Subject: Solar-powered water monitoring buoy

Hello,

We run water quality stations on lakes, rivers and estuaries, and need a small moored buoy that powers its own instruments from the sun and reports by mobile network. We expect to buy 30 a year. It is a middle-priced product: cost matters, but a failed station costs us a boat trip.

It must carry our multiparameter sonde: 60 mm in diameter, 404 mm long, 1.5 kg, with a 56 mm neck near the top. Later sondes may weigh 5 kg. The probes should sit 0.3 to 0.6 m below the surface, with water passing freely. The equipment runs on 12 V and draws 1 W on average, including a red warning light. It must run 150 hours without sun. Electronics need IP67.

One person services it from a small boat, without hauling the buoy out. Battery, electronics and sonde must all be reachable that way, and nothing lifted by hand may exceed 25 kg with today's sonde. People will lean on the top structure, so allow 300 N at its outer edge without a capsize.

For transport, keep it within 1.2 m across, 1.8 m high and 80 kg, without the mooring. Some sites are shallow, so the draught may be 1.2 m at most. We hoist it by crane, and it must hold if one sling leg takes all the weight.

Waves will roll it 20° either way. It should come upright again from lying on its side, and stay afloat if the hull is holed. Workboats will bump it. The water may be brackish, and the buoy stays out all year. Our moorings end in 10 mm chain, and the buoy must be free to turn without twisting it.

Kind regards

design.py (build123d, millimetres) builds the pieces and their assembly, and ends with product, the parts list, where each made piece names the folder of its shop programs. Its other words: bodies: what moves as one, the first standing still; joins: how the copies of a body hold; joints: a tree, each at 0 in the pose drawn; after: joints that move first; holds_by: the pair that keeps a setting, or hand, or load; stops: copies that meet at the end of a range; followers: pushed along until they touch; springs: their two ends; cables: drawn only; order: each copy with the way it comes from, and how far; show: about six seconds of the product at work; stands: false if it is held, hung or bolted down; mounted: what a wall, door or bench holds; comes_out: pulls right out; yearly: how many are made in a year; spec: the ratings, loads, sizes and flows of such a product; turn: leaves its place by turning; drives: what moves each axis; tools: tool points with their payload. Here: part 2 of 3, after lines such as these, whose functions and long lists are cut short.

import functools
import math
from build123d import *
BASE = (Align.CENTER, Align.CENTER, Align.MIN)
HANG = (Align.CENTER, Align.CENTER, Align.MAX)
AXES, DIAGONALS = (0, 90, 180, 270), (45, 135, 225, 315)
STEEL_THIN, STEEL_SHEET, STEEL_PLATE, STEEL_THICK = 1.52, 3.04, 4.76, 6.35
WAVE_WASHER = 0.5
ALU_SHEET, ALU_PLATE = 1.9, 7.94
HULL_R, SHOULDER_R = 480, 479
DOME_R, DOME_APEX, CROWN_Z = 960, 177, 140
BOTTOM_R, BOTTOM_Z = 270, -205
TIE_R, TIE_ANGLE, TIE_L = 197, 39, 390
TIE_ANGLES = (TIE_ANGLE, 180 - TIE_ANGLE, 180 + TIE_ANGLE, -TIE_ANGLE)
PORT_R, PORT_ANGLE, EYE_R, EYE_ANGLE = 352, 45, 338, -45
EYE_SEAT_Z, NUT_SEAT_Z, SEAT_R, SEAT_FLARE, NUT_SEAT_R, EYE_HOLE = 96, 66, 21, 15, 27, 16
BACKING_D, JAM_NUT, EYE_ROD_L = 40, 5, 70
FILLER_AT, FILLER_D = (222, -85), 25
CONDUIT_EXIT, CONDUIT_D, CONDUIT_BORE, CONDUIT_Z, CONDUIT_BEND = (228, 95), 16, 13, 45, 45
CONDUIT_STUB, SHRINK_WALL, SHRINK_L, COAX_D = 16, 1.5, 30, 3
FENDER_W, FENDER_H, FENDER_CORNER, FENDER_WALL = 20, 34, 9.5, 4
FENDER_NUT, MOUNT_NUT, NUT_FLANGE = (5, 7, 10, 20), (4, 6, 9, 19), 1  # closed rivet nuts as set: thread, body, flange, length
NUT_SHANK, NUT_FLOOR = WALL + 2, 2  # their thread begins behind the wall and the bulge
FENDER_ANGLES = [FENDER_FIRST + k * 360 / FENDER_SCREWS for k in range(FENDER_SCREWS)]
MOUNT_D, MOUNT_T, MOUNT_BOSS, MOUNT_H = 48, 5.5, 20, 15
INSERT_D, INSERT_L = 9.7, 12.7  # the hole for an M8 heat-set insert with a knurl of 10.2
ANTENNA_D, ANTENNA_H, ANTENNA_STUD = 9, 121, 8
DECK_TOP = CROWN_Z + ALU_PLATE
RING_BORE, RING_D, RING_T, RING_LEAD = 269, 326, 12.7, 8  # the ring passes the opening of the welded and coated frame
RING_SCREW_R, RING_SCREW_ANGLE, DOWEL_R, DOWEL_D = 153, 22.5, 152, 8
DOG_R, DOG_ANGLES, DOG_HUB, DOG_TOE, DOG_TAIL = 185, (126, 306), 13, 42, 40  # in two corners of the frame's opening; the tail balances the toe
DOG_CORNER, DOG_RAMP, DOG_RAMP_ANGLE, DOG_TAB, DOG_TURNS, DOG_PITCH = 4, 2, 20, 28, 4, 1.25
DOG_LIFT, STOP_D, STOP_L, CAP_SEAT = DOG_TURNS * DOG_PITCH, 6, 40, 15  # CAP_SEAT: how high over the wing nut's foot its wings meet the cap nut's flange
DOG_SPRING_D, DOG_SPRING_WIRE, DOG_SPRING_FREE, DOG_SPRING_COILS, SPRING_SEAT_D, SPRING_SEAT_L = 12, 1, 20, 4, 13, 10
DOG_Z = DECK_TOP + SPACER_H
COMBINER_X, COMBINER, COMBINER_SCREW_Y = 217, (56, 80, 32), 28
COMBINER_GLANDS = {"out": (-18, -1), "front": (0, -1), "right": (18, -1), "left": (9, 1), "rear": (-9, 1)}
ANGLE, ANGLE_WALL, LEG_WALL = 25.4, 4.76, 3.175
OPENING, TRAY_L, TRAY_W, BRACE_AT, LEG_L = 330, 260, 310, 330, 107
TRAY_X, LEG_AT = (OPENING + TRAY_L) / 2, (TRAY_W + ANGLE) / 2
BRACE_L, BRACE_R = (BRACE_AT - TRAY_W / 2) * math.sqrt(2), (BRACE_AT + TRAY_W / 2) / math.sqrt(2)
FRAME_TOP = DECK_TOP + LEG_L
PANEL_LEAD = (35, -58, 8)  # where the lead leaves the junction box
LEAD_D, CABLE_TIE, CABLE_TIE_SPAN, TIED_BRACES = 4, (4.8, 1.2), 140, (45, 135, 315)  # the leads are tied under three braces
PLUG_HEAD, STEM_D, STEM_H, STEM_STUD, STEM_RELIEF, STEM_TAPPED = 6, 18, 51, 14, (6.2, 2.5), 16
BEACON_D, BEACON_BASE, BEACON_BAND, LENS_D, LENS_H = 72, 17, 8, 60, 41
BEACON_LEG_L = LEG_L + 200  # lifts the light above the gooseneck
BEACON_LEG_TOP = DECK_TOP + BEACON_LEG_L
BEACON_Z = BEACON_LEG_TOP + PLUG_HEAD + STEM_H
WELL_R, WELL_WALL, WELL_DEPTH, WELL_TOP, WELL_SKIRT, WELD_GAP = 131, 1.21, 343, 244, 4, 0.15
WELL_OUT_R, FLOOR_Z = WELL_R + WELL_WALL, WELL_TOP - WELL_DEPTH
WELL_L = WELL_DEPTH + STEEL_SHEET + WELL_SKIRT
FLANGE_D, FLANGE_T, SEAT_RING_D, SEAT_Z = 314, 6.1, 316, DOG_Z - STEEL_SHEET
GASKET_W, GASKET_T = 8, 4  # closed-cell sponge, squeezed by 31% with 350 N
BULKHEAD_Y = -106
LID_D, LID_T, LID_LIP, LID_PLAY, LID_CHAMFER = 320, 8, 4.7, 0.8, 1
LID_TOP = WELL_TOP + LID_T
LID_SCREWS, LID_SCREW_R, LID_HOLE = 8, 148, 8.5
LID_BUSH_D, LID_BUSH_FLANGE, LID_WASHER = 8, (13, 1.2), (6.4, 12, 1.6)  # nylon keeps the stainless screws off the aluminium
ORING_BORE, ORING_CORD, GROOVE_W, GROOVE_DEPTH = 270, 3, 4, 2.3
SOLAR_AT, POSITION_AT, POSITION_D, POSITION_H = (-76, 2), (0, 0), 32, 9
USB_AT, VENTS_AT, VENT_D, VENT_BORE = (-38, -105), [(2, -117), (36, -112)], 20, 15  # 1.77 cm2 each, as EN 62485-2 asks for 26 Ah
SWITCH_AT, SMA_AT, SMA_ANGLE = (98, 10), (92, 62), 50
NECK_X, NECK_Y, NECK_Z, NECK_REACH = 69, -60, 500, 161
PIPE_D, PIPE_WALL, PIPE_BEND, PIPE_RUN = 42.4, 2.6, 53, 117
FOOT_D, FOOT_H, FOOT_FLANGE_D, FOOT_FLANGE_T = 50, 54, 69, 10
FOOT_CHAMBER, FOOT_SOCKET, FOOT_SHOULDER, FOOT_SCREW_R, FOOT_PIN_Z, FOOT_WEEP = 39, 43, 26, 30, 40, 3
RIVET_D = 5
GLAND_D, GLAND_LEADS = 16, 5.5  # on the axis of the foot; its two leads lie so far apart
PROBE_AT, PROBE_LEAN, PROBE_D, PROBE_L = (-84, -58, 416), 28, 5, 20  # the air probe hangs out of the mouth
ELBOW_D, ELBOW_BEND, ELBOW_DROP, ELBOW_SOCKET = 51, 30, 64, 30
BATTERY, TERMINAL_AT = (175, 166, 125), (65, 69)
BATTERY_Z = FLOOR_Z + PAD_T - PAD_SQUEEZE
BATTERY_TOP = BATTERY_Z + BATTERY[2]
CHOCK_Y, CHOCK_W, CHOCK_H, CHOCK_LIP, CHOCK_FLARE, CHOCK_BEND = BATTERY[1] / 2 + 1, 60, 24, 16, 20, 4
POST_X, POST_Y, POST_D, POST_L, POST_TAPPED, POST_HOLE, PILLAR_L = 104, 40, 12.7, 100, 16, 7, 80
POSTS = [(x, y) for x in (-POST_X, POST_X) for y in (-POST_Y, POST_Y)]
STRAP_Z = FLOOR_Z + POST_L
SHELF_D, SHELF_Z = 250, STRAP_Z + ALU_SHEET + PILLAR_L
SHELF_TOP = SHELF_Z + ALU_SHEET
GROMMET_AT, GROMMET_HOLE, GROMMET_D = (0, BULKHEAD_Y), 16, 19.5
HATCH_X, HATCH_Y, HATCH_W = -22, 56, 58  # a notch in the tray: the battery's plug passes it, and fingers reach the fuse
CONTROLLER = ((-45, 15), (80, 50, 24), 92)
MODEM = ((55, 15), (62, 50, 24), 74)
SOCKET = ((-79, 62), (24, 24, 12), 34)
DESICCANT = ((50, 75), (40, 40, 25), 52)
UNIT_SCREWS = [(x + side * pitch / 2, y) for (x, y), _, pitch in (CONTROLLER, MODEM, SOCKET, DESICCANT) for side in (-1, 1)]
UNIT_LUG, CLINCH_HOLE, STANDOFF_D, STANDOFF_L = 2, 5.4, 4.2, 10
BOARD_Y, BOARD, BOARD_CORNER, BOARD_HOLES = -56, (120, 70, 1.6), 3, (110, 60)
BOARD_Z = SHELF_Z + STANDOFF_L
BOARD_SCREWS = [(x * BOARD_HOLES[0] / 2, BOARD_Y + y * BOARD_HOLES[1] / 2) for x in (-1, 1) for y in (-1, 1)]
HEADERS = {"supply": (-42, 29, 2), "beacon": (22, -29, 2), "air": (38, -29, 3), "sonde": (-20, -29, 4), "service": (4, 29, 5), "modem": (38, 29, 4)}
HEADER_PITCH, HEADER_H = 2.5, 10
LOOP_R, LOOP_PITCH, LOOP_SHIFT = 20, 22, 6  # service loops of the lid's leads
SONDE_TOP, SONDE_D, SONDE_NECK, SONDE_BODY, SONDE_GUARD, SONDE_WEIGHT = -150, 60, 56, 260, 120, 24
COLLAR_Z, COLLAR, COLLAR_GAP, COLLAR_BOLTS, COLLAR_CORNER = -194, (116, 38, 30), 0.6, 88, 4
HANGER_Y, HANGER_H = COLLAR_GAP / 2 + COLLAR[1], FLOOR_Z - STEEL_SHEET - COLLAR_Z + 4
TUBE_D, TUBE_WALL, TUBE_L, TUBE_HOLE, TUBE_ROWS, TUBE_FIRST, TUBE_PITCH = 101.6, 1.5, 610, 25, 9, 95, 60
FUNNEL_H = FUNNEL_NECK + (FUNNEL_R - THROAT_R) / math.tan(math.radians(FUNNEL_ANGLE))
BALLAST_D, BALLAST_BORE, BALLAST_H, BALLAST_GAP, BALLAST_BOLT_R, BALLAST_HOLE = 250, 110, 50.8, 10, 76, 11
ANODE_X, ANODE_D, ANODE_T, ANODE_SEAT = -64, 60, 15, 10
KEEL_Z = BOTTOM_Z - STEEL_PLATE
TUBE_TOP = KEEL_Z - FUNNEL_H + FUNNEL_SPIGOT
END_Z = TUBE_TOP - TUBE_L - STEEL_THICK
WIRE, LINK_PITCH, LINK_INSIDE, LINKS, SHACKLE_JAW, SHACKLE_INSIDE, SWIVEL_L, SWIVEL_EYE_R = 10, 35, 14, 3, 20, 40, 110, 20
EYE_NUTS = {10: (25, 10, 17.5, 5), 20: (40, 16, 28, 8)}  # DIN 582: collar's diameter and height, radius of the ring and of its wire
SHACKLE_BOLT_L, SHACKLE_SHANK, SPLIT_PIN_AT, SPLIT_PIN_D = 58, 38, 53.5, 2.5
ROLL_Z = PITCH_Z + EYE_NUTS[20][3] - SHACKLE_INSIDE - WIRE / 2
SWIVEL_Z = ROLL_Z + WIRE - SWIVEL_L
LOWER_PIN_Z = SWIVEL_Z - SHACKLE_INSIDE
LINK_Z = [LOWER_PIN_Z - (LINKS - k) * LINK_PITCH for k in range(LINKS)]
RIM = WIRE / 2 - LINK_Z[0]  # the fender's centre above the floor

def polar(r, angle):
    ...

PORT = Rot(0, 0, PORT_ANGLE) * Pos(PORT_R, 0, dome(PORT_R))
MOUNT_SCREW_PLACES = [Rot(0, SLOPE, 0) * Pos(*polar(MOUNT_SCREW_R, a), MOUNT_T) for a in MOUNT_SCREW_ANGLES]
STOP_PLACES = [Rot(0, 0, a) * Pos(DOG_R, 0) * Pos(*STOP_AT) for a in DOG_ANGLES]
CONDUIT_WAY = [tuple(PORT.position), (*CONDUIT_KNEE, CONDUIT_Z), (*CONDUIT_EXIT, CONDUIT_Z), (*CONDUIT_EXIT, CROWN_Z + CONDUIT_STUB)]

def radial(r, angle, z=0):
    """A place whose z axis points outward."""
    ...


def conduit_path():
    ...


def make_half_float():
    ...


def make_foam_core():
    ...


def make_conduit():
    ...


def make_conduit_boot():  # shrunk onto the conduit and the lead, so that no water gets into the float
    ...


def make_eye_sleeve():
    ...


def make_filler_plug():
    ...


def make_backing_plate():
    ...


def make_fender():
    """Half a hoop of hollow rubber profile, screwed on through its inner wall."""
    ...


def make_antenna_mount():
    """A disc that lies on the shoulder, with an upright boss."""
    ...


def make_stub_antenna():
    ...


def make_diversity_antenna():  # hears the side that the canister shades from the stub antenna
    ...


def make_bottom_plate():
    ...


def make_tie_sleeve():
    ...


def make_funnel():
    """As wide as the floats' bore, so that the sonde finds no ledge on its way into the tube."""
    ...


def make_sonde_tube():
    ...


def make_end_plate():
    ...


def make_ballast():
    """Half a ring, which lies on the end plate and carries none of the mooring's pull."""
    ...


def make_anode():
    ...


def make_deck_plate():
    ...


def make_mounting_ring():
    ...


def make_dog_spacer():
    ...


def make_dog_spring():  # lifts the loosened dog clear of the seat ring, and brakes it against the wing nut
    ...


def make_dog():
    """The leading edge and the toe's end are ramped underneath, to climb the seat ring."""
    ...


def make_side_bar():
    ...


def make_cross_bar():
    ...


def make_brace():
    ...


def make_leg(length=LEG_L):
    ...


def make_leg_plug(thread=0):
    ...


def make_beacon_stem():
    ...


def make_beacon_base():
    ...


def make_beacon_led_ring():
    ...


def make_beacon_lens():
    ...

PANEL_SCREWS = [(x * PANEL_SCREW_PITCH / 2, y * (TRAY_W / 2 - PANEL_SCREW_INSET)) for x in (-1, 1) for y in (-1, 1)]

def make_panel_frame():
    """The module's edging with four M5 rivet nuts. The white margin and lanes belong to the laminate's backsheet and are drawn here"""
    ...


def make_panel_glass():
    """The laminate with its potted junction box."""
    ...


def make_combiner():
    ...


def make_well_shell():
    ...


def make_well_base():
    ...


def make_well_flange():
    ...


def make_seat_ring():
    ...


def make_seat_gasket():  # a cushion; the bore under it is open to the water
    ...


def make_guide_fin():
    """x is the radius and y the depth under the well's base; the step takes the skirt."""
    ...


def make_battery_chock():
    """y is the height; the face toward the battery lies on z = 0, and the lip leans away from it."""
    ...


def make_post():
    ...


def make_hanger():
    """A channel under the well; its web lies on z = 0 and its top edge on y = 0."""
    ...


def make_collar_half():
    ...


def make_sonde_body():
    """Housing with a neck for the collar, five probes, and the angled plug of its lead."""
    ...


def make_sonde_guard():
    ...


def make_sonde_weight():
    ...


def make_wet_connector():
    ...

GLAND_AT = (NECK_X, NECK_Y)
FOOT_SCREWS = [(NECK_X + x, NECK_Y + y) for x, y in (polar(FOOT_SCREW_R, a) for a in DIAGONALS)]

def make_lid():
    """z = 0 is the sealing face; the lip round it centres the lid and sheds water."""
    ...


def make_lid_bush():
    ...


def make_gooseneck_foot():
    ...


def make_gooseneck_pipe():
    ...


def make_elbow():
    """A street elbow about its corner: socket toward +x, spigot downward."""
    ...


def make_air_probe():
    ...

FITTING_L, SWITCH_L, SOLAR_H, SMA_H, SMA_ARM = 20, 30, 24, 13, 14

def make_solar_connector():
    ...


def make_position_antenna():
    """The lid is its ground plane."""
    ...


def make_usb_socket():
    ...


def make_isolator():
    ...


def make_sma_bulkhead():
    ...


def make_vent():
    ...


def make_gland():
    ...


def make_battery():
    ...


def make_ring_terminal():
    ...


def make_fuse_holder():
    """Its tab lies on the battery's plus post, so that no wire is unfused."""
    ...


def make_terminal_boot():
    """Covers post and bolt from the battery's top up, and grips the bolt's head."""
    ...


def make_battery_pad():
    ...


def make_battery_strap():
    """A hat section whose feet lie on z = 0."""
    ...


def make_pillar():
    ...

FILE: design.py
def make_tray():
    with BuildPart() as part:
        with BuildSketch() as outline:
            Circle(SHELF_D / 2)
            with Locations((HATCH_X, HATCH_Y)):
                RectangleRounded(HATCH_W, SHELF_D / 2, 10, align=(Align.CENTER, Align.MIN), mode=Mode.SUBTRACT)
            fillet([v for v in outline.vertices() if v.Y > HATCH_Y + 20], 5)
            for places, d in ((POSTS, POST_HOLE), ([GROMMET_AT], GROMMET_HOLE), (UNIT_SCREWS, CLINCH_HOLE), (BOARD_SCREWS, STANDOFF_D)):
                with Locations(*places):
                    Circle(d / 2, mode=Mode.SUBTRACT)
        extrude(amount=ALU_SHEET)
    return part.part


def make_grommet():
    with BuildPart() as part:
        Cylinder(GROMMET_HOLE / 2, ALU_SHEET, align=BASE)
        with Locations((0, 0, -1), (0, 0, ALU_SHEET + 1)):
            Cylinder(GROMMET_D / 2, 2)
        Hole(11 / 2)
    return part.part


def tray_unit(unit, corner):
    """The case of a bought unit, with two lugs."""
    _, size, pitch = unit
    with BuildPart() as part:
        with BuildSketch():
            RectangleRounded(size[0], size[1], corner)
        extrude(amount=size[2])
        with BuildSketch():
            SlotCenterToCenter(pitch, 10)
            with GridLocations(pitch, 0, 2, 1):
                Circle(4.5 / 2, mode=Mode.SUBTRACT)
        extrude(amount=UNIT_LUG)
    return part.part


CONTROLLER_TERMINALS = {name: (-25 + 10 * k, 15) for k, name in enumerate(("solar+", "solar-", "battery+", "battery-", "load+", "load-"))}
MODEM_TERMINALS = {"bus": (-15, -12), "mobile": (-15, 15), "diversity": (15, 15), "position": (0, 0)}
SOCKET_TERMINALS, PLUG_Y, PLUG = {"plus": (5, -7), "minus": (-5, -7)}, 5, (18, 9, 16)
TERMINAL_H = 6


def with_terminals(unit, terminals):
    with BuildPart() as part:
        add(tray_unit(unit, 3))
        with Locations(*[(x, y, unit[1][2]) for x, y in terminals.values()]):
            Box(8, 8, TERMINAL_H, align=BASE)
    return part.part


def make_charge_controller():
    return with_terminals(CONTROLLER, CONTROLLER_TERMINALS)


def make_modem():
    return with_terminals(MODEM, MODEM_TERMINALS)


def make_battery_socket():  # with its keyed plug in it
    with BuildPart() as part:
        add(with_terminals(SOCKET, SOCKET_TERMINALS))
        with Locations((0, PLUG_Y, SOCKET[1][2])):
            Box(*PLUG, align=BASE)
    return part.part


def make_desiccant():
    return tray_unit(DESICCANT, 19)


def make_logger_board():
    with BuildPart() as part:
        with BuildSketch():
            RectangleRounded(BOARD[0], BOARD[1], BOARD_CORNER)
            with GridLocations(*BOARD_HOLES, 2, 2):
                Circle(3.2 / 2, mode=Mode.SUBTRACT)
        extrude(amount=BOARD[2])
    return part.part


def make_header(ways):  # JST XH, with its keyed plug in it
    with BuildPart() as part:
        Box((ways + 1) * HEADER_PITCH, 5.8, 7, align=BASE)
        Box(ways * HEADER_PITCH + 0.7, 4.2, HEADER_H, align=BASE)
    return part.part


# ---------------------------------------------------------------- Mooring


def make_eye_nut(d):
    collar_d, collar_h, ring_r, wire_r = EYE_NUTS[d]
    with BuildPart() as part:
        Cone(collar_d / 2, collar_d * 0.4, collar_h, align=BASE)
        with Locations(Pos(0, 0, collar_h + ring_r - wire_r + 0.2) * Rot(90, 0, 0)):
            Torus(ring_r, wire_r - 0.2)
        Cylinder(d / 2, collar_h + ring_r / 2, align=BASE, mode=Mode.SUBTRACT)
    return part.part


def make_shackle():
    """A dee shackle about its bolt, which lies along y."""
    half, rise = (SHACKLE_JAW + WIRE) / 2, WIRE / 2 + SHACKLE_INSIDE - SHACKLE_JAW / 2
    with BuildPart() as part:
        with BuildLine(Plane.YZ) as way:
            Line((-half, 0), (-half, rise))
            ThreePointArc((-half, rise), (0, rise + half), (half, rise))
            Line((half, rise), (half, 0))
        with BuildSketch():
            with Locations((0, -half)):
                Circle(WIRE / 2 - 0.1)
        sweep(path=way.line)
        with Locations(radial(half, 90), radial(half, 270)):
            Cylinder(WIRE, WIRE)
        with Locations(radial(0, 90)):
            Hole(WIRE / 2 + 0.2)
    return part.part


def make_shackle_bolt():
    with BuildPart() as part:
        add(make_hex_bolt(WIRE, SHACKLE_BOLT_L, 16, 6.4))
        with Locations(radial(0, 0, -SPLIT_PIN_AT)):
            Hole(SPLIT_PIN_D / 2)
    return part.part


def make_split_pin():
    """Through its bolt along z, with both legs spread."""
    r, reach = SPLIT_PIN_D / 2 - 0.1, WIRE / 2 + 0.3
    with BuildPart() as part:
        Cylinder(r, 2 * reach + 1.2)
        with Locations(Pos(0, 0, reach + 2) * Rot(90, 0, 0)):
            Torus(1.7, r / 2)
        with Locations((0, 0, -reach)):
            Box(2 * WIRE - 4, 2 * r + 0.1, r, align=HANG)
    return part.part


def make_swivel_body():
    with BuildPart() as part:
        with Locations(Pos(0, 0, SWIVEL_EYE_R) * Rot(90, 0, 0)):
            Torus(SWIVEL_EYE_R, WIRE / 2 - 0.1)
        with BuildSketch(Plane.XZ):
            Polygon((0, 37), (12, 37), (15, 42), (15, 60), (13, 62), (6.2, 62), (6.2, 54), (10.3, 54), (10.3, 46), (0, 46), align=None)
        revolve(axis=Axis.Z)
    return part.part


def make_swivel_eye():
    with BuildPart() as part:
        with Locations(Pos(0, 0, SWIVEL_L - SWIVEL_EYE_R) * Rot(90, 0, 0)):
            Torus(SWIVEL_EYE_R, WIRE / 2 - 0.1)
        with BuildSketch(Plane.XZ):
            Polygon((0, 47), (10, 47), (10, 54), (6, 54), (6, 62.5), (11, 62.5), (11, 68), (8, 73), (0, 73), align=None)
        revolve(axis=Axis.Z)
    return part.part


def make_chain_link():
    """A link about the middle of its lower end."""
    length = LINK_PITCH + WIRE
    with BuildPart() as part:
        with BuildSketch(Plane.XZ) as loop:
            with Locations((0, length / 2)):
                SlotOverall(length, LINK_INSIDE + WIRE, rotation=90)
        way = loop.sketch.faces()[0].outer_wire()
        with BuildSketch(Plane(way @ 0, z_dir=way % 0)) as wire:
            Circle(WIRE / 2 - 0.05)
        sweep(wire.sketch, path=way)
    return part.part


# ---------------------------------------------------------------- Standard parts


def nut_blank(across_flats, height):
    with BuildPart() as part:
        with BuildSketch():
            RegularPolygon(across_flats / 2, 6, major_radius=False)
        extrude(amount=height)
    return part.part


def make_nut(d, across_flats, height, insert=0):
    with BuildPart() as part:
        add(nut_blank(across_flats, height))
        if insert:
            Cylinder(across_flats / 2 - 0.5, height + insert, align=BASE)
        Hole(d / 2)
    return part.part


def make_hex_bolt(d, length, across_flats, height):
    with BuildPart() as part:
        add(nut_blank(across_flats, height))
        Cylinder(d / 2, length, align=HANG)
    return part.part


def make_screw(d, length, head_d, head_h, crown):
    """Cap, button and pan heads differ by the radius of their crown."""
    with BuildPart() as part:
        Cylinder(head_d / 2, head_h, align=BASE)
        fillet(part.edges().sort_by(Axis.Z)[-1], crown)
        Cylinder(d / 2, length, align=HANG)
        with Locations((0, 0, head_h / 2)):
            add(nut_blank(d * 0.6, head_h), mode=Mode.SUBTRACT)
    return part.part


def make_countersunk(d, length):
    with BuildPart() as part:
        Cone(d / 2, 1.12 * d, 0.62 * d, align=HANG)
        Cylinder(d / 2, length, align=HANG)
        with Locations((0, 0, -0.4 * d)):
            add(nut_blank(d * 0.6, d), mode=Mode.SUBTRACT)
    return part.part


def make_washer(bore, d, t):
    with BuildPart() as part:
        Cylinder(d / 2, t, align=BASE)
        Hole(bore / 2)
    return part.part


def make_rod(d, length, align=HANG):
    with BuildPart() as part:
        Cylinder(d / 2, length, align=align)
    return part.part


def make_wing_nut():
    with BuildPart() as part:
        Cone(8, 6.4, 10.4, align=BASE)
        with BuildSketch(Plane.XZ):
            Polygon((5, 3.7), (7.4, 3.7), (20, 18.4), (13.6, 20.8), (5, 10), align=None)
            mirror(about=Plane.YZ)
        extrude(amount=1.6, both=True)
        Hole(8 / 2)
    return part.part


def make_cap_nut():
    with BuildPart() as part:
        add(make_nut(8, 13, 7, 2.4))
        Cylinder(18 / 2, 1.2, align=BASE)
        Hole(8 / 2)
    return part.part


def make_clinch_nut():
    with BuildPart() as part:
        Cylinder(7.9 / 2, 2, align=BASE)
        Cylinder(CLINCH_HOLE / 2, 0.9, align=HANG)
        Hole(4 / 2)
    return part.part


def make_rivet_nut(d, body, flange, length):
    """The bulge that setting raises behind the wall is left off"""
    with BuildPart() as part:
        Cylinder(flange / 2, NUT_FLANGE, align=BASE)
        Cylinder(body / 2, length, align=HANG)
        with Locations((0, 0, NUT_FLANGE)):
            Cylinder(d / 2, NUT_FLANGE + length - NUT_FLOOR, align=HANG, mode=Mode.SUBTRACT)
            Cylinder(d / 2 + 0.3, NUT_FLANGE + NUT_SHANK, align=HANG, mode=Mode.SUBTRACT)
    return part.part


def make_blind_rivet():
    """The bulge that setting raises inside the pipe is left off"""
    with BuildPart() as part:
        Cylinder(9.5 / 2, 1.3, align=BASE)
        fillet(part.edges().sort_by(Axis.Z)[-1], 1)
        Cylinder(RIVET_D / 2, 10, align=HANG)
        Hole(1.4)
    return part.part


def make_cable_tie():
    """Round a brace and the leads under its web; it lies as the brace does."""
    width, thickness = CABLE_TIE
    with BuildPart() as part:
        with BuildSketch(Plane.YZ) as loop:
            Polygon((0, 0), (ANGLE, 0), (ANGLE, ANGLE_WALL), (2.2 * LEAD_D, ANGLE + 1.1 * LEAD_D), (0, ANGLE + 1.1 * LEAD_D), align=None)
            room = loop.face()
            offset(amount=thickness)
            add(room, mode=Mode.SUBTRACT)
        extrude(amount=width / 2, both=True)
        with Locations((0, ANGLE, ANGLE_WALL / 2)):
            Box(width + 3, 6, 6, align=(Align.CENTER, Align.MIN, Align.CENTER))
    return part.part


def make_insert():
    with BuildPart() as part:
        Cylinder(INSERT_D / 2, INSERT_L, align=HANG)
        Hole(ANTENNA_STUD / 2)
    return part.part


def make_o_ring():
    with BuildPart() as part:
        Torus((ORING_BORE + ORING_CORD) / 2, ORING_CORD / 2)
    return part.part


# ---------------------------------------------------------------- Assembly

HULL, FLIP = Pos(0, 0, RIM), Rot(180, 0, 0)
HALVES = [HULL, HULL * Rot(0, 0, 180)]
ARMS = [HULL * Rot(0, 0, a) * Pos(TRAY_X, 0, FRAME_TOP) for a in AXES]
TIES = [HULL * Pos(*polar(TIE_R, a)) for a in TIE_ANGLES]
BALLAST_BOLTS = [HULL * Pos(*polar(BALLAST_BOLT_R, a), END_Z) for a in DIAGONALS]
LID_BOLTS = [HULL * Pos(*polar(LID_SCREW_R, (k + 0.5) * 360 / LID_SCREWS), LID_TOP) for k in range(LID_SCREWS)]
WING_NUT_Z = DOG_Z + STEEL_PLATE + WAVE_WASHER
EYES = [half * Pos(*polar(EYE_R, EYE_ANGLE)) * Rot(0, 0, EYE_ANGLE) for half in HALVES]
LEGS = [HULL * Rot(0, 0, a) * Pos(LEG_AT, LEG_AT) for a in AXES]
DOGS = [HULL * Rot(0, 0, a) * Pos(DOG_R, 0) for a in DOG_ANGLES]
BEACON, NECK = LEGS[2], HULL * Pos(NECK_X, NECK_Y)
COLLAR_AXES = [HULL * Pos(side * COLLAR_BOLTS / 2, 0, COLLAR_Z + COLLAR[2] / 2) * Rot(-90, 0, 0) for side in (-1, 1)]
TERMINALS = [HULL * Pos(side * TERMINAL_AT[0], TERMINAL_AT[1], BATTERY_TOP + 2) * Rot(0, 0, 90 + 90 * side) for side in (-1, 1)]
SMAS = [half * Pos(*SMA_AT) * Rot(0, 0, SMA_ANGLE) for half in HALVES]
SHACKLES = [HULL * Pos(0, 0, z) for z in (ROLL_Z, LOWER_PIN_Z)]


def at(xy, z):
    return HULL * Pos(*xy, z)


def edge(distance, angle):
    """Turns a mitred angle flange up, with its outer face at that distance and facing that way."""
    return Rot(0, 0, angle - 90) * Pos(0, distance) * FLIP


if __name__ == "__main__":
    half_float, foam_core, conduit, filler_plug, antenna_mount = make_half_float(), make_foam_core(), make_conduit(), make_filler_plug(), make_antenna_mount()
    fender, backing_plate, eye_sleeve, conduit_boot = make_fender(), make_backing_plate(), make_eye_sleeve(), make_conduit_boot()
    tie_sleeve, ballast, guide_fin, battery_chock, dog_spring = make_tie_sleeve(), make_ballast(), make_guide_fin(), make_battery_chock(), make_dog_spring()
    side_bar, cross_bar, brace, leg, leg_plug = make_side_bar(), make_cross_bar(), make_brace(), make_leg(), make_leg_plug()
    panel_frame, panel_glass, dog_spacer, dog, wing_nut = make_panel_frame(), make_panel_glass(), make_dog_spacer(), make_dog(), make_wing_nut()
    post, pillar, collar_half, terminal_boot, vent = make_post(), make_pillar(), make_collar_half(), make_terminal_boot(), make_vent()
    sma_bulkhead, clinch_nut = make_sma_bulkhead(), make_clinch_nut()
    header_2, header_3, header_4, header_5 = make_header(2), make_header(3), make_header(4), make_header(5)
    lifting_eye, shackle, shackle_bolt, chain_link = make_eye_nut(10), make_shackle(), make_shackle_bolt(), make_chain_link()
    split_pin, ballast_bolt, stop_pin, cap_nut = make_split_pin(), make_hex_bolt(10, 80, 16, 6.4), make_rod(STOP_D, STOP_L, BASE), make_cap_nut()
    washer_m10, lock_nut_m10 = make_washer(10.5, 20, 2), make_nut(10, 16, 8.4, 3)
    nut_m12, sma_nut, seal_washer, lid_bush, lid_washer = make_nut(12, 18, 6), make_nut(6.35, 8, 2), make_washer(4.2, 9, 1), make_lid_bush(), make_washer(*LID_WASHER)
    tie_rod, eye_rod, standoff = make_rod(10, TIE_L), make_rod(10, EYE_ROD_L), make_washer(3, STANDOFF_D, STANDOFF_L)
    fender_screw, mount_screw, washer_m5 = make_screw(5, 20, 9.5, 2.75, 2.3), make_screw(4, 20, 7.6, 2.2, 1.9), make_washer(5.3, 10, 1)
    fender_nut, mount_nut, jam_nut, cable_tie = make_rivet_nut(*FENDER_NUT), make_rivet_nut(*MOUNT_NUT), make_nut(10, 16, JAM_NUT), make_cable_tie()
    panel_screw, combiner_screw, foot_screw = make_screw(5, 12, 8.5, 5, 0.5), make_screw(4, 35, 7, 4, 0.4), make_screw(4, 18, 7, 4, 0.4)
    lid_screw, tray_screw, pipe_rivet = make_screw(6, 20, 10.5, 3.3, 2.8), make_screw(6, 12, 10, 6, 0.6), make_blind_rivet()
    unit_screw, board_screw = make_screw(4, 6, 8, 3.1, 1.8), make_screw(3, 6, 5.6, 2.4, 1.3)
    ring_screw, dog_stud = make_countersunk(5, 20), make_countersunk(8, 65)
    wave_m5, wave_m8 = make_washer(5.3, 10, WAVE_WASHER), make_washer(8.4, 16, WAVE_WASHER)
    collar_bolt, terminal_bolt, mount_insert = make_hex_bolt(10, 100, 16, 6.4), make_hex_bolt(5, 10, 8, 3.5), make_insert()

    assembly = Compound(children=[
        *[half * half_float for half in HALVES],  # Half float
        *[half * foam_core for half in HALVES],  # Foam core
        *[half * conduit for half in HALVES],  # Conduit
        *[half * Pos(*CONDUIT_EXIT, CROWN_Z + 2) * conduit_boot for half in HALVES],  # Conduit boot
        *[half * Pos(*FILLER_AT, CROWN_Z) * filler_plug for half in HALVES],  # Filler plug
        *[half * fender for half in HALVES],  # Fender
        *[HULL * radial(HULL_R, a) * fender_nut for a in FENDER_ANGLES],  # Fender nut
        *[HULL * radial(HULL_R + FENDER_WALL, a) * washer_m5 for a in FENDER_ANGLES],  # Fender washer
        *[HULL * radial(HULL_R + FENDER_WALL + 1, a) * fender_screw for a in FENDER_ANGLES],  # Fender screw
        *[half * PORT * place * Pos(0, 0, -MOUNT_T) * mount_nut for half in HALVES for place in MOUNT_SCREW_PLACES],  # Mount nut
        *[half * PORT * antenna_mount for half in HALVES],  # Antenna mount
        *[half * PORT * place * mount_screw for half in HALVES for place in MOUNT_SCREW_PLACES],  # Mount screw
        *[half * PORT * Pos(0, 0, MOUNT_H) * mount_insert for half in HALVES],  # Mount insert
        HALVES[0] * PORT * Pos(0, 0, MOUNT_H) * make_diversity_antenna(),  # Diversity antenna-1
        HALVES[1] * PORT * Pos(0, 0, MOUNT_H) * make_stub_antenna(),  # Stub antenna-1
        *[eye * Pos(0, 0, EYE_SEAT_Z + STEEL_PLATE) * jam_nut for eye in EYES],  # Jam nut
        *[eye * Pos(0, 0, EYE_SEAT_Z + STEEL_PLATE + JAM_NUT) * lifting_eye for eye in EYES],  # Lifting eye
        *[eye * Pos(0, 0, EYE_SEAT_Z + STEEL_PLATE + JAM_NUT + EYE_NUTS[10][1]) * eye_rod for eye in EYES],  # Eye rod
        *[eye * Pos(0, 0, NUT_SEAT_Z) * eye_sleeve for eye in EYES],  # Eye sleeve
        *[eye * Pos(0, 0, z) * backing_plate for z in (EYE_SEAT_Z, NUT_SEAT_Z - STEEL_PLATE) for eye in EYES],  # Backing plate
        *[eye * Pos(0, 0, NUT_SEAT_Z - STEEL_PLATE) * FLIP * lock_nut_m10 for eye in EYES],  # Eye rod nut
        HULL * Pos(0, 0, KEEL_Z) * make_bottom_plate(),  # Bottom plate-1
        *[tie * Pos(0, 0, BOTTOM_Z) * tie_sleeve for tie in TIES],  # Tie sleeve
        HULL * Pos(0, 0, KEEL_Z - FUNNEL_H) * make_funnel(),  # Funnel-1
        HULL * Pos(0, 0, TUBE_TOP - TUBE_L) * make_sonde_tube(),  # Sonde tube-1
        HULL * Pos(0, 0, END_Z) * make_end_plate(),  # End plate-1
        HULL * Pos(0, 0, END_Z + STEEL_THICK) * make_hex_bolt(20, 25, 30, 12.5),  # Mooring bolt-1
        HULL * Pos(0, 0, END_Z) * FLIP * make_eye_nut(20),  # Mooring eye-1
        *[half * Pos(0, 0, END_Z + STEEL_THICK) * ballast for half in HALVES],  # Ballast
        *[place * Pos(0, 0, -2) * FLIP * ballast_bolt for place in BALLAST_BOLTS],  # Ballast bolt
        *[place * Pos(0, 0, z) * washer_m10 for z in (-2, STEEL_THICK + BALLAST_H) for place in BALLAST_BOLTS],  # Ballast washer
        *[place * Pos(0, 0, STEEL_THICK + BALLAST_H + 2) * lock_nut_m10 for place in BALLAST_BOLTS],  # Ballast nut
        HULL * Pos(ANODE_X, 0, END_Z) * FLIP * make_anode(),  # Anode-1
        HULL * Pos(ANODE_X, 0, END_Z - ANODE_SEAT) * FLIP * make_screw(6, 20, 10, 6, 0.6),  # Anode screw-1
        *[tie * Pos(0, 0, (DECK_TOP + KEEL_Z + TIE_L) / 2) * tie_rod for tie in TIES],  # Tie rod
        *[tie * Pos(0, 0, z) * washer_m10 for z in (KEEL_Z - 2, DECK_TOP) for tie in TIES],  # Tie washer
        *[tie * end * lock_nut_m10 for end in (Pos(0, 0, KEEL_Z - 2) * FLIP, Pos(0, 0, DECK_TOP + 2)) for tie in TIES],  # Tie nut
        HULL * Pos(0, 0, CROWN_Z) * make_deck_plate(),  # Deck plate-1
        *[place * Pos(0, 0, DECK_TOP) * leg for place in LEGS if place is not BEACON],  # Leg
        BEACON * Pos(0, 0, DECK_TOP) * make_leg(BEACON_LEG_L),  # Beacon leg-1
        *[arm * edge(TRAY_L / 2, a) * cross_bar for a in (180, 0) for arm in ARMS],  # Cross bar
        *[arm * edge(TRAY_W / 2, a) * side_bar for a in (90, 270) for arm in ARMS],  # Side bar
        *[HULL * Pos(0, 0, FRAME_TOP) * edge(BRACE_R, a) * brace for a in DIAGONALS],  # Brace
        *[place * Pos(0, 0, FRAME_TOP) * leg_plug for place in LEGS if place is not BEACON],  # Leg plug
        BEACON * Pos(0, 0, BEACON_LEG_TOP) * make_leg_plug(8),  # Beacon plug-1
        BEACON * Pos(0, 0, BEACON_LEG_TOP + PLUG_HEAD) * make_beacon_stem(),  # Beacon stem-1
        BEACON * Pos(0, 0, BEACON_Z) * make_beacon_base(),  # Beacon base-1
        BEACON * Pos(0, 0, BEACON_Z + BEACON_BASE) * make_beacon_led_ring(),  # Beacon LED ring-1
        BEACON * Pos(0, 0, BEACON_Z + BEACON_BASE + BEACON_BAND) * make_beacon_lens(),  # Beacon lens-1
        *[arm * panel_frame for arm in ARMS],  # Solar panel frame
        *[arm * panel_glass for arm in ARMS],  # Solar panel laminate
        *[arm * Pos(*xy, -ANGLE_WALL) * FLIP * washer_m5 for arm in ARMS for xy in PANEL_SCREWS],  # Panel washer
        *[arm * Pos(*xy, -ANGLE_WALL - 1) * FLIP * panel_screw for arm in ARMS for xy in PANEL_SCREWS],  # Panel screw
        *[HULL * Pos(0, 0, FRAME_TOP) * edge(BRACE_R, a) * Pos(side * CABLE_TIE_SPAN / 2, 0) * cable_tie for a in TIED_BRACES for side in (-1, 1)],  # Cable tie
        HULL * Pos(COMBINER_X, 0, DECK_TOP) * make_combiner(),  # Combiner-1
        *[HULL * Pos(COMBINER_X, side * COMBINER_SCREW_Y, DECK_TOP + COMBINER[2] - 4) * combiner_screw for side in (-1, 1)],  # Combiner screw
        HULL * Pos(0, 0, DECK_TOP) * make_mounting_ring(),  # Mounting ring-1
        *[at(polar(RING_SCREW_R, a + RING_SCREW_ANGLE), DECK_TOP + RING_T - 0.1) * ring_screw for a in AXES],  # Ring screw
        HULL * Pos(DOWEL_R, 0, CROWN_Z + 0.5) * make_rod(DOWEL_D, 30, BASE),  # Dowel-1
        *[place * Pos(0, 0, CROWN_Z + 0.04) * FLIP * dog_stud for place in DOGS],  # Dog stud
        *[place * Pos(0, 0, DECK_TOP) * dog_spacer for place in DOGS],  # Dog spacer
        *[place * Pos(0, 0, DOG_Z - SPRING_SEAT_L) * dog_spring for place in DOGS],  # Dog spring
        *[HULL * place * Pos(0, 0, CROWN_Z + 0.5) * stop_pin for place in STOP_PLACES],  # Stop pin
        *[place * Pos(0, 0, DOG_Z) * dog for place in DOGS],  # Dog
        *[place * Pos(0, 0, DOG_Z + STEEL_PLATE) * wave_m8 for place in DOGS],  # Dog washer
        *[place * Pos(0, 0, WING_NUT_Z) * wing_nut for place in DOGS],  # Wing nut
        *[place * Pos(0, 0, WING_NUT_Z + CAP_SEAT + DOG_LIFT) * cap_nut for place in DOGS],  # Cap nut
        HULL * Pos(0, 0, WELL_TOP - WELL_L) * make_well_shell(),  # Well shell-1
        HULL * Pos(0, 0, FLOOR_Z - STEEL_SHEET) * make_well_base(),  # Well base-1
        HULL * Pos(0, 0, WELL_TOP - FLANGE_T) * make_well_flange(),  # Well flange-1
        HULL * Pos(0, 0, SEAT_Z) * make_seat_ring(),  # Seat ring-1
        HULL * Pos(0, 0, SEAT_Z - GASKET_T) * make_seat_gasket(),  # Seat gasket-1
        *[at(xy, FLOOR_Z) * post for xy in POSTS],  # Post
        *[half * Pos(0, -CHOCK_Y, FLOOR_Z) * Rot(90, 0, 0) * battery_chock for half in HALVES],  # Battery chock
        *[HULL * Rot(0, 0, a) * Pos(0, -STEEL_SHEET / 2, FLOOR_Z - STEEL_SHEET) * Rot(-90, 0, 0) * guide_fin for a in DIAGONALS],  # Guide fin
        HULL * Pos(0, HANGER_Y, FLOOR_Z - STEEL_SHEET) * Rot(-90, 0, 0) * make_hanger(),  # Hanger-1
        *[half * Pos(0, 0, COLLAR_Z) * collar_half for half in HALVES],  # Collar half
        *[place * Pos(0, 0, -HANGER_Y - 2) * FLIP * collar_bolt for place in COLLAR_AXES],  # Collar bolt
        *[place * Pos(0, 0, z) * washer_m10 for z in (-HANGER_Y - 2, HANGER_Y + STEEL_SHEET) for place in COLLAR_AXES],  # Collar washer
        *[place * Pos(0, 0, HANGER_Y + STEEL_SHEET + 2) * lock_nut_m10 for place in COLLAR_AXES],  # Collar nut
        HULL * Pos(0, 0, SONDE_TOP) * make_sonde_body(),  # Sonde body-1
        HULL * Pos(0, 0, SONDE_TOP - SONDE_BODY) * make_sonde_guard(),  # Sonde guard-1
        HULL * Pos(0, 0, SONDE_TOP - SONDE_BODY - SONDE_GUARD) * make_sonde_weight(),  # Sonde weight-1
        HULL * Pos(0, BULKHEAD_Y, FLOOR_Z - STEEL_SHEET) * FLIP * make_wet_connector(),  # Wet connector-1
        HULL * Pos(0, BULKHEAD_Y, FLOOR_Z) * nut_m12,  # Wet connector nut-1
        HULL * Pos(0, 0, FLOOR_Z) * make_battery_pad(),  # Battery pad-1
        HULL * Pos(0, 0, BATTERY_Z) * make_battery(),  # Battery-1
        HULL * Pos(0, 0, STRAP_Z) * make_battery_strap(),  # Battery strap-1
        TERMINALS[0] * make_fuse_holder(),  # Fuse holder-1
        TERMINALS[1] * make_ring_terminal(),  # Ring terminal-1
        *[place * Pos(0, 0, 1) * wave_m5 for place in TERMINALS],  # Terminal washer
        *[place * Pos(0, 0, 1 + WAVE_WASHER) * terminal_bolt for place in TERMINALS],  # Terminal bolt
        *[place * Pos(0, 0, -2) * terminal_boot for place in TERMINALS],  # Terminal boot
        *[at(xy, STRAP_Z + ALU_SHEET) * pillar for xy in POSTS],  # Pillar
        HULL * Pos(0, 0, SHELF_Z) * make_tray(),  # Tray-1
        *[at(xy, SHELF_TOP) * tray_screw for xy in POSTS],  # Tray screw
        at(GROMMET_AT, SHELF_Z) * make_grommet(),  # Grommet-1
        *[at(xy, SHELF_Z) * FLIP * clinch_nut for xy in UNIT_SCREWS],  # Clinch nut
        *[at(xy, SHELF_TOP + UNIT_LUG) * unit_screw for xy in UNIT_SCREWS],  # Unit screw
        at(CONTROLLER[0], SHELF_TOP) * make_charge_controller(),  # Charge controller-1
        at(MODEM[0], SHELF_TOP) * make_modem(),  # Modem-1
        at(SOCKET[0], SHELF_TOP) * make_battery_socket(),  # Battery socket-1
        at(DESICCANT[0], SHELF_TOP) * make_desiccant(),  # Desiccant-1
        *[at(xy, SHELF_Z) * standoff for xy in BOARD_SCREWS],  # Standoff
        HULL * Pos(0, BOARD_Y, BOARD_Z) * make_logger_board(),  # Logger board-1
        *[at(xy, BOARD_Z + BOARD[2]) * board_screw for xy in BOARD_SCREWS],  # Board screw
        *[at((x, BOARD_Y + y), BOARD_Z + BOARD[2]) * header_2 for x, y, ways in HEADERS.values() if ways == 2],  # Two-way header
        *[at((x, BOARD_Y + y), BOARD_Z + BOARD[2]) * header_3 for x, y, ways in HEADERS.values() if ways == 3],  # Three-way header
        *[at((x, BOARD_Y + y), BOARD_Z + BOARD[2]) * header_4 for x, y, ways in HEADERS.values() if ways == 4],  # Four-way header
        *[at((x, BOARD_Y + y), BOARD_Z + BOARD[2]) * header_5 for x, y, ways in HEADERS.values() if ways == 5],  # Five-way header
        HULL * Pos(0, 0, WELL_TOP) * make_lid(),  # Lid-1
        HULL * Pos(0, 0, WELL_TOP + GROOVE_DEPTH / 2) * make_o_ring(),  # Lid seal-1
        *[place * lid_bush for place in LID_BOLTS],  # Lid bush
        *[place * Pos(0, 0, LID_BUSH_FLANGE[1]) * lid_washer for place in LID_BOLTS],  # Lid washer
        *[place * Pos(0, 0, LID_BUSH_FLANGE[1] + LID_WASHER[2]) * lid_screw for place in LID_BOLTS],  # Lid screw
        at(SOLAR_AT, LID_TOP) * make_solar_connector(),  # Solar connector-1
        at(SWITCH_AT, LID_TOP) * make_isolator(),  # Isolator switch-1

        at(SOLAR_AT, WELL_TOP) * FLIP * make_nut(16, 24, 8),  # Lid nut-1
        at(SWITCH_AT, WELL_TOP) * FLIP * make_nut(22, 25, 3),  # Switch nut-1
        at(POSITION_AT, LID_TOP) * make_position_antenna(),  # Position antenna-1
        at(POSITION_AT, WELL_TOP) * FLIP * nut_m12,  # Antenna nut-1
        at(USB_AT, LID_TOP) * make_usb_socket(),  # USB socket-1
        at(USB_AT, WELL_TOP) * FLIP * make_nut(20, 30, 10),  # USB nut-1
        *[place * Pos(0, 0, LID_TOP) * sma_bulkhead for place in SMAS],  # SMA bulkhead
        *[place * Pos(0, 0, WELL_TOP) * FLIP * sma_nut for place in SMAS],  # SMA nut
        at(GLAND_AT, LID_TOP) * make_gland(),  # Gland-1
        *[at(xy, LID_TOP) * vent for xy in VENTS_AT],  # Vent
        NECK * Pos(0, 0, LID_TOP) * make_gooseneck_foot(),  # Gooseneck foot-1
        *[at(xy, WELL_TOP - 1) * seal_washer for xy in FOOT_SCREWS],  # Seal washer
        *[at(xy, WELL_TOP - 1) * FLIP * foot_screw for xy in FOOT_SCREWS],  # Foot screw
        NECK * Pos(0, 0, LID_TOP + FOOT_SHOULDER) * make_gooseneck_pipe(),  # Gooseneck pipe-1
        *[NECK * radial(FOOT_D / 2, a, LID_TOP + FOOT_PIN_Z) * pipe_rivet for a in (0, 180)],  # Pipe rivet
        NECK * Pos(-NECK_REACH, 0, NECK_Z) * make_elbow(),  # Elbow-1
        HULL * Pos(*PROBE_AT) * Rot(0, -PROBE_LEAN, 0) * make_air_probe(),  # Air probe-1
        *[place * shackle for place in SHACKLES],  # Shackle
        *[place * radial(SHACKLE_JAW / 2 + WIRE, 270) * shackle_bolt for place in SHACKLES],  # Shackle bolt
        *[place * radial(SHACKLE_JAW / 2 + WIRE, 90) * lock_nut_m10 for place in SHACKLES],  # Shackle nut
        *[place * radial(SHACKLE_JAW / 2 + WIRE, 270) * radial(0, 0, -SPLIT_PIN_AT) * Rot(0, 180, 90) * split_pin for place in SHACKLES],  # Split pin
        HULL * Pos(0, 0, SWIVEL_Z) * make_swivel_body(),  # Swivel body-1
        HULL * Pos(0, 0, SWIVEL_Z) * make_swivel_eye(),  # Swivel eye-1
        HULL * Pos(0, 0, LINK_Z[2]) * chain_link,  # Upper link-1
        HULL * Pos(0, 0, LINK_Z[1]) * Rot(0, 0, 90) * chain_link,  # Middle link-1
        HULL * Pos(0, 0, LINK_Z[0]) * chain_link,  # Lower link-1
    ])


# ---------------------------------------------------------------- Product

STAINLESS, ALUMINIUM, WHITE, YELLOW = "stainless steel 316", "aluminium 5052-H32", "#e6e8ea paint", "#eb9a0c plastic"
UP, DOWN = [0, 0, 1], [0, 0, -1]


def made(material, finish, *names):
    return {name: {"folder": name.lower().replace(" ", "_"), "material": material, "finish": finish} for name in names}


def bought(name, finish, material, grams, *threads):
    return {"bought": name, "finish": finish, "material": material, "grams": grams, **({"threads": list(threads)} if threads else {})}


def standard(name):
    return {"bought": name, "finish": "stainless steel", "material": STAINLESS}


def thread(male, d, pitch, start, end, xy=(0, 0)):
    return {"male": male, "d": d, "pitch": pitch, "from": [*xy, start], "to": [*xy, end]}


def copies(name, *numbers):
    """copies("Leg", 4) names four legs, copies("Leg", 3, 4) the third and fourth."""
    first, last = (1, *numbers)[-2:]
    return [f"{name}-{k}" for k in range(first, last + 1)]


def put(names, way, travel):
    return {"put": [names] if isinstance(names, str) else names, "from": [round(v, 4) for v in way], "travel": travel}


def outward(angle, rise=0):
    return [*polar(1, angle), rise]


def world(x, y, z):
    return [x, y, z + RIM]


def cable(d, finish, start, end, *runs):
    """runs: a body, then its points. start and end: the cable's direction at its two ends."""
    way = []
    for item in runs:
        if isinstance(item, str):
            body = item
        else:
            way.append((body, Vector(*world(*item))))
    heading = [Vector(*start), *((b - a).normalized() + (c - b).normalized() for (_, a), (_, b), (_, c) in zip(way, way[1:], way[2:])), Vector(*end)]
    return {"d": d, "finish": finish, "through": [[body, list(p), list(v.normalized())] for (body, p), v in zip(way, heading)]}


def turned(angle, *points):
    return [tuple((Rot(0, 0, angle) * Pos(*p)).position) for p in points]


def terminal(unit, terminals, name):
    (x, y), size, _ = unit
    return x + terminals[name][0], y + terminals[name][1], SHELF_TOP + size[2] + TERMINAL_H


def header(name, shift=0):
    return HEADERS[name][0] + shift, BOARD_Y + HEADERS[name][1], BOARD_Z + BOARD[2] + HEADER_H


def gland(name):
    x, side = COMBINER_GLANDS[name]
    return COMBINER_X + x, side * (COMBINER[1] / 2 + 12), DECK_TOP + COMBINER[2] / 2


def under_lid(xy, shift=0):
    return xy[0] + shift, xy[1], LID_TOP - FITTING_L


def under_switch(x, y):
    return SWITCH_AT[0] + x, SWITCH_AT[1] + y, LID_TOP - SWITCH_L


def above(point, height):
    return point[0], point[1], point[2] + height


def half_circle(a, b, z):
    """Points of an upright half circle that springs at height z over a and b."""
    centre, half = Vector((a[0] + b[0]) / 2, (a[1] + b[1]) / 2, z), Vector(a[0] - b[0], a[1] - b[1]) / 2
    return [*bend(tuple(centre), half.length, half.normalized(), UP), *bend(tuple(centre), half.length, UP, -half.normalized())[1:]]


def arch(d, finish, a, b):
    """A wire between two terminals that both face up."""
    return cable(d, finish, UP, DOWN, "canister", a, *half_circle(a, b, max(a[2], b[2]) + 6), b)


def service_loop(start, heading, quarters, lower=0):
    """Spare length under a fitting, coiled so that the lid can be lifted and laid aside."""
    ahead = Vector(*start) + Vector(*polar(LOOP_R, heading), -lower)
    centre = ahead + Vector(*polar(LOOP_R, heading + 90), -LOOP_R)
    coil = [tuple(centre + Vector(*polar(LOOP_R, heading + 45 * (k - 2)), -k * LOOP_PITCH / 8)) for k in range(2 * quarters + 1)]
    lead_out = Vector(*coil[-1]) + Vector(*polar(0.7 * LOOP_R, heading + 90 * quarters), -0.3 * LOOP_R)
    return [*bend(tuple(ahead), LOOP_R, outward(heading + 180), DOWN, 2)[0 if lower else 1:-1], *coil, tuple(lead_out)]


def lid_lead(d, finish, start, heading, quarters, *rest, lower=0):
    """From a fitting in the lid to a terminal on the tray."""
    return cable(d, finish, DOWN, DOWN, "canister", start, *service_loop(start, heading, quarters, lower), *rest)


def under_brace(angle, lane, way):
    """Through the two ties of a brace, clockwise if way is 1."""
    r, z = BRACE_R - ANGLE_WALL / 2 - 1.05 * LEAD_D * lane, FRAME_TOP - ANGLE - 0.55 * LEAD_D
    return turned(angle, *[(r, way * k * CABLE_TIE_SPAN / 10, z) for k in (6.5, 5.5, 4, -4, -5.5, -6.5)])


def bend(centre, r, start, turn, steps=3):
    """Points on a quarter circle: start and turn are the ways from its centre to its two ends."""
    angles = [math.pi / 2 * k / steps for k in range(steps + 1)]
    return [tuple(Vector(*centre) + (Vector(*start) * math.cos(t) + Vector(*turn) * math.sin(t)) * r) for t in angles]


def through_gooseneck(name, side):
    """From a header through the gland, the pipe and the elbow to the mouth."""
    y, mouth = NECK_Y + side * GLAND_LEADS / 2, NECK_X - NECK_REACH
    below = under_lid((GLAND_AT[0], y))
    return [header(name), *reversed(service_loop(below, 180, 8 + (side > 0), LOOP_SHIFT * (side < 0))), below, above(below, 10), (GLAND_AT[0], y, LID_TOP + 30),
            *bend((NECK_X - PIPE_BEND, y, NECK_Z - PIPE_BEND), PIPE_BEND, (1, 0, 0), UP),
            *bend((mouth + ELBOW_BEND, y, NECK_Z - ELBOW_BEND), ELBOW_BEND, UP, (-1, 0, 0), 2), (mouth - 6 * (side < 0), y, NECK_Z - ELBOW_DROP)]


def antenna_lead(angle):
    """From an antenna through its conduit, and up the frame's corner to the lid."""
    way = conduit_path()
    conduit = [above(CONDUIT_WAY[0], MOUNT_H - 9), *[tuple(way @ (k / 12)) for k in range(1, 12)], (*CONDUIT_EXIT, CROWN_Z + CONDUIT_STUB), (*CONDUIT_EXIT, CROWN_Z + SHRINK_L + 4)]
    plug = [SMA_AT[k] + polar(SMA_ARM, SMA_ANGLE)[k] for k in (0, 1)]
    return cable(COAX_D, "black rubber", DOWN, outward(angle + SMA_ANGLE + 180), "hull", *turned(angle, *conduit, (220, 98, 196), (182, 110, 210), (146, 122, 224)), "canister", *turned(angle, (136, 120, 256), (120, 97, 268), (*plug, LID_TOP + SMA_H)))


def panel_lead(angle, name, finish, *points):
    start = turned(angle, (TRAY_X + PANEL_LEAD[0], PANEL_LEAD[1], FRAME_TOP + PANEL_LEAD[2]))
    return cable(4, finish, outward(angle + 90), [0, -COMBINER_GLANDS[name][1], 0], "hull", *start, *points, gland(name))


def battery_lead(finish, side, start, heading, *way):
    """From the battery up through the tray's notch to its plug."""
    end = SOCKET[0][0] + 4 * side, SOCKET[0][1] + PLUG_Y, SHELF_TOP + SOCKET[1][2] + PLUG[2]
    return cable(3, finish, heading, DOWN, "canister", start, *way, *half_circle(way[-1], end, end[2] + 6), end)


def controller(name):
    return terminal(CONTROLLER, CONTROLLER_TERMINALS, name)


def modem(name):
    return terminal(MODEM, MODEM_TERMINALS, name)


def socket(name):
    return terminal(SOCKET, SOCKET_TERMINALS, name)


def hinge(name, on, moves, z, axis, *reach):
    return {"name": name, "type": "hinge", "on": on, "moves": moves, "at": world(0, 0, z), "axis": axis, "range": [-reach[0], reach[-1]], "slack": True, "holds_by": "load"}


def afloat(roll=0, pitch=0, sink=0):
    """The chain leans against the buoy's tilt, so that the hull rocks about its centre of gravity, and folds as it sinks."""
    return {"drift x": -4 * roll + sink, "lower shackle": -2 * sink, "roll": 5 * roll + sink, "drift y": -3.4 * pitch, "swivel swing": -pitch, "pitch": 5.4 * pitch}


SONDE_NAME, PANEL_NAME = "multiparameter sonde 12 V 1 W, RS-485: pH, oxygen, conductivity, turbidity, temperature", "solar panel 12 V 10 W"
BEACON_NAME, SWIVEL_NAME = "LED marine beacon, red, 12 V 1 W, IP68", "eye and eye swivel 10 mm"
LOOSE = {f"wing nut {k}": 360 * DOG_TURNS for k in (1, 2)}
SWUNG = {f"dog {k}.turn": 90 for k in (1, 2)}
BOARD_HEADERS = [*copies("Two-way header", 2), "Three-way header-1", *copies("Four-way header", 2), "Five-way header-1"]
FRAME_LEGS = [*copies("Leg", 2), "Beacon leg-1", "Leg-3"]  # in the order of LEGS

pieces = {
    **made("HDPE", YELLOW, "Half float"),
    **made("rubber EPDM", "#3a3a42 rubber", "Fender"),
    **made("foam", "black rubber", "Seat gasket", "Battery pad"),  # closed-cell EPDM sponge
    **made("PA12", "#8a6a58 plastic", "Antenna mount"),
    **made("HDPE", "black plastic", "Mounting ring"),
    **made("acetal (POM)", "black plastic", "Collar half"),
    **made(STAINLESS, "stainless steel", "Bottom plate", "Sonde tube", "Funnel", "End plate", "Dog spacer", "Dog", "Well shell", "Well base", "Well flange", "Seat ring", "Post", "Hanger", "Backing plate",
           "Tie sleeve", "Eye sleeve", "Guide fin", "Battery chock"),
    **made("stainless steel 304", "stainless steel", "Dog spring"),
    **made(STAINLESS, "#c4c8cc paint", "Gooseneck pipe"),
    **made(STAINLESS, "stainless steel", "Ballast"),
    **made(ALUMINIUM, WHITE, "Deck plate"),
    **made(ALUMINIUM, "#ffffff paint", "Lid"),
    **made(ALUMINIUM, "aluminium", "Battery strap", "Tray"),
    **made("aluminium 6061-T6", WHITE, "Leg", "Beacon leg", "Cross bar", "Side bar", "Brace"),
    **made("aluminium 6061-T6", "#33353f paint", "Beacon stem", "Gooseneck foot"),
    **made("FR4", "green", "Logger board"),
    "Foam core": bought("two-part polyurethane pouring resin, rigid closed-cell foam of 32 kg/m3", "#e8dcb0 plastic", "polyurethane resin", 2500),
    "Conduit": {**bought("polyethylene hose 16 x 13", "black plastic", "LDPE", 19), "flexible": True},
    "Conduit boot": bought("adhesive-lined heat-shrink boot, 6 to 1, from 19 mm", "black plastic", "LDPE", 2),
    "Anode": bought("zinc disc anode 60 x 15 with a steel core, for an M6 screw", "zinc", "zinc", 270),
    "Filler plug": bought("spin-weld plug 25 mm", YELLOW, "HDPE", 4),
    "Stub antenna": bought("cellular stub antenna, M8 stud with a fixed 0.6 m RG174 lead, IP67", "black rubber", "PA6", 35, thread(True, 8, 1.25, 0, -9)),
    "Diversity antenna": bought("cellular puck antenna, M8 stud with a fixed 0.6 m RG174 lead, IP67", "black plastic", "ASA", 30, thread(True, 8, 1.25, 0, -9)),
    "Position antenna": bought("low GNSS antenna, M12 stud with seal, IP68", "#a8acac plastic", "ASA", 25, thread(True, 12, 1.5, 0, -FITTING_L)),
    "Mount insert": bought(f"heat-set insert M8 x {INSERT_L}, knurl 10.2, for a {INSERT_D} hole", "stainless steel", STAINLESS, 3, thread(False, 8, 1.25, 0, -INSERT_L)),
    "Lifting eye": bought("eye nut DIN 582 M10", "stainless steel", STAINLESS, 90, thread(False, 10, 1.5, 0, 10)),
    "Mooring eye": bought("eye nut DIN 582 M20", "stainless steel", STAINLESS, 380, thread(False, 20, 2.5, 0, 16)),
    "Leg plug": bought("ribbed tube plug 25.4 square", "#c8cacc plastic", "PA6", 6),
    "Beacon plug": bought("ribbed tube insert 25.4 square with M8 nut", "#c8cacc plastic", "PA6", 14, thread(False, 8, 1.25, PLUG_HEAD, -25)),
    "Beacon base": bought(BEACON_NAME, "white plastic", "ASA", 90, thread(True, 8, 1.25, 0, -12)),
    "Beacon LED ring": bought(BEACON_NAME, "#d8305a plastic", "PC", 20),
    "Beacon lens": bought(BEACON_NAME, "clear", "PC", 30),
    "Solar panel frame": bought(PANEL_NAME, "#f0f0f2 paint", "aluminium 6063-T6", 240, *[thread(False, 5, 0.8, 0, 11, xy) for xy in PANEL_SCREWS]),
    "Solar panel laminate": bought(PANEL_NAME, "#9c9eb2 plastic", "glass", 740),
    "Combiner": bought("potted 4-way solar combiner with 3 A blocking diodes and five plugged leads, IP68", "grey plastic", "PC", 170),
    "Sonde body": bought(SONDE_NAME, "black plastic", "acetal (POM)", 1000),
    "Sonde guard": bought(SONDE_NAME, "black plastic", "acetal (POM)", 60),
    "Sonde weight": bought(SONDE_NAME, "stainless steel", STAINLESS, 450),
    "Wet connector": bought("wet-mate bulkhead connector with angled plug, 4 poles 5 A, M12", "black rubber", "rubber CR", 60, thread(True, 12, 1.5, 0, -14)),
    "Battery": bought("sealed lead-acid battery 12 V 26 Ah", "dark grey plastic", "ABS", 8000, *[thread(False, 5, 0.8, BATTERY[2] + 2, BATTERY[2] - 9, (side * TERMINAL_AT[0], TERMINAL_AT[1])) for side in (-1, 1)]),
    "Ring terminal": bought("crimp ring terminal M5, 1.5 mm2", "tin", "copper", 2),
    "Pillar": bought("hexagon spacer M6 x 80, male and female", "aluminium", "aluminium 6061-T6", 19, thread(True, 6, 1, 0, -14), thread(False, 6, 1, PILLAR_L, PILLAR_L - 15)),
    "Grommet": bought("rubber grommet for a 16 mm hole", "black rubber", "rubber EPDM", 2),
    "Charge controller": bought("solar charge controller 12 V 5 A, load cut-off at 11.5 V", "blue plastic", "ABS V0", 130),
    "Modem": bought("LTE modem with GNSS receiver, RS-485, 12 V 3 W", "dark grey paint", "aluminium 6063-T6", 110),
    "Fuse holder": bought("post-mounted mini blade fuse holder with cover and 7.5 A fuse, 32 V, M5 tab", "black plastic", "PA6 V0", 15),
    "Terminal boot": bought("insulating cap for an M5 battery terminal", "black rubber", "rubber EPDM", 1),
    "Battery socket": bought("panel socket with keyed, shrouded plug, 2 poles 15 A", "#d8b020 plastic", "PA6 V0", 14),
    "Desiccant": bought("silica gel canister 25 g", "#d9822b plastic", "PP", 35),
    "Two-way header": bought("JST XH header with plug, 2 ways, 3 A", "white plastic", "PA6 V0", 0.5),
    "Three-way header": bought("JST XH header with plug, 3 ways, 3 A", "white plastic", "PA6 V0", 0.7),
    "Four-way header": bought("JST XH header with plug, 4 ways, 3 A", "white plastic", "PA6 V0", 0.8),
    "Five-way header": bought("JST XH header with plug, 5 ways, 3 A", "white plastic", "PA6 V0", 1),
    "Lid seal": {"bought": f"ORING {ORING_BORE}x{ORING_CORD}", "material": "rubber EPDM"},
    "Solar connector": bought("bulkhead connector with plug, 2 poles 10 A, M16, IP68", "white plastic", "PA6 V0", 25, thread(True, 16, 1.5, 0, -FITTING_L)),
    "Isolator switch": bought("key switch, two poles, 30 V 10 A, M22, IP67", "stainless steel", STAINLESS, 50, thread(True, 22, 1, 0, -SWITCH_L)),
    "Switch nut": bought("panel nut M22 x 1", "stainless steel", STAINLESS, 4, thread(False, 22, 1, 0, 3)),
    "Lid bush": bought("insulating shoulder washer M6, sleeve 8 x 7.5", "white plastic", "PA6", 0.3),
    "USB socket": bought("USB bulkhead socket with cap, M20, IP68", "white plastic", "PA6", 20, thread(True, 20, 1.5, 0, -FITTING_L)),
    "SMA bulkhead": bought("SMA bulkhead adapter with angled plug, 50 ohm, IP68", "stainless steel", STAINLESS, 12, thread(True, 6.35, 0.706, 0, -FITTING_L)),
    "SMA nut": bought("SMA nut 1/4-36", "stainless steel", STAINLESS, 0.5, thread(False, 6.35, 0.706, 0, 2)),
    "Gland": bought("cable gland M16 with a seal for two leads of 3 to 4 mm, IP68", "grey plastic", "PA6", 8, thread(True, GLAND_D, 1.5, 0, -LID_T)),
    "Vent": bought("membrane battery vent M20, IP68", "white plastic", "PA6", 5, thread(True, VENT_D, 1.5, 0, -LID_T)),
    "Seal washer": bought("bonded sealing washer M4", "stainless steel", STAINLESS, 0.3),
    "Elbow": bought("PVC street elbow 1 1/4 inch", "#cdd2d6 plastic", "PVC", 125),
    "Air probe": bought("air temperature probe, NTC 10 kohm, potted on a two-core lead", "white plastic", "ABS", 2),
    "Shackle": bought("safety dee shackle 10 mm, for bolt, nut and split pin", "stainless steel", STAINLESS, 96),
    "Shackle bolt": bought(f"shackle bolt M10 x {SHACKLE_BOLT_L} with a plain shank and a cross hole", "stainless steel", STAINLESS, 46, thread(True, 10, 1.5, -SHACKLE_SHANK, -SHACKLE_BOLT_L)),
    "Split pin": {**bought(f"split pin ISO 1234 {SPLIT_PIN_D} x 20", "stainless steel", STAINLESS, 0.8), "set": True},
    "Fender nut": bought("closed-end rivet nut M5, grip 3 to 5.5", "stainless steel", STAINLESS, 3, thread(False, 5, 0.8, -NUT_SHANK, NUT_FLOOR - FENDER_NUT[3])),
    "Mount nut": bought("closed-end rivet nut M4, grip 3 to 5.5", "stainless steel", STAINLESS, 2, thread(False, 4, 0.7, -NUT_SHANK, NUT_FLOOR - MOUNT_NUT[3])),
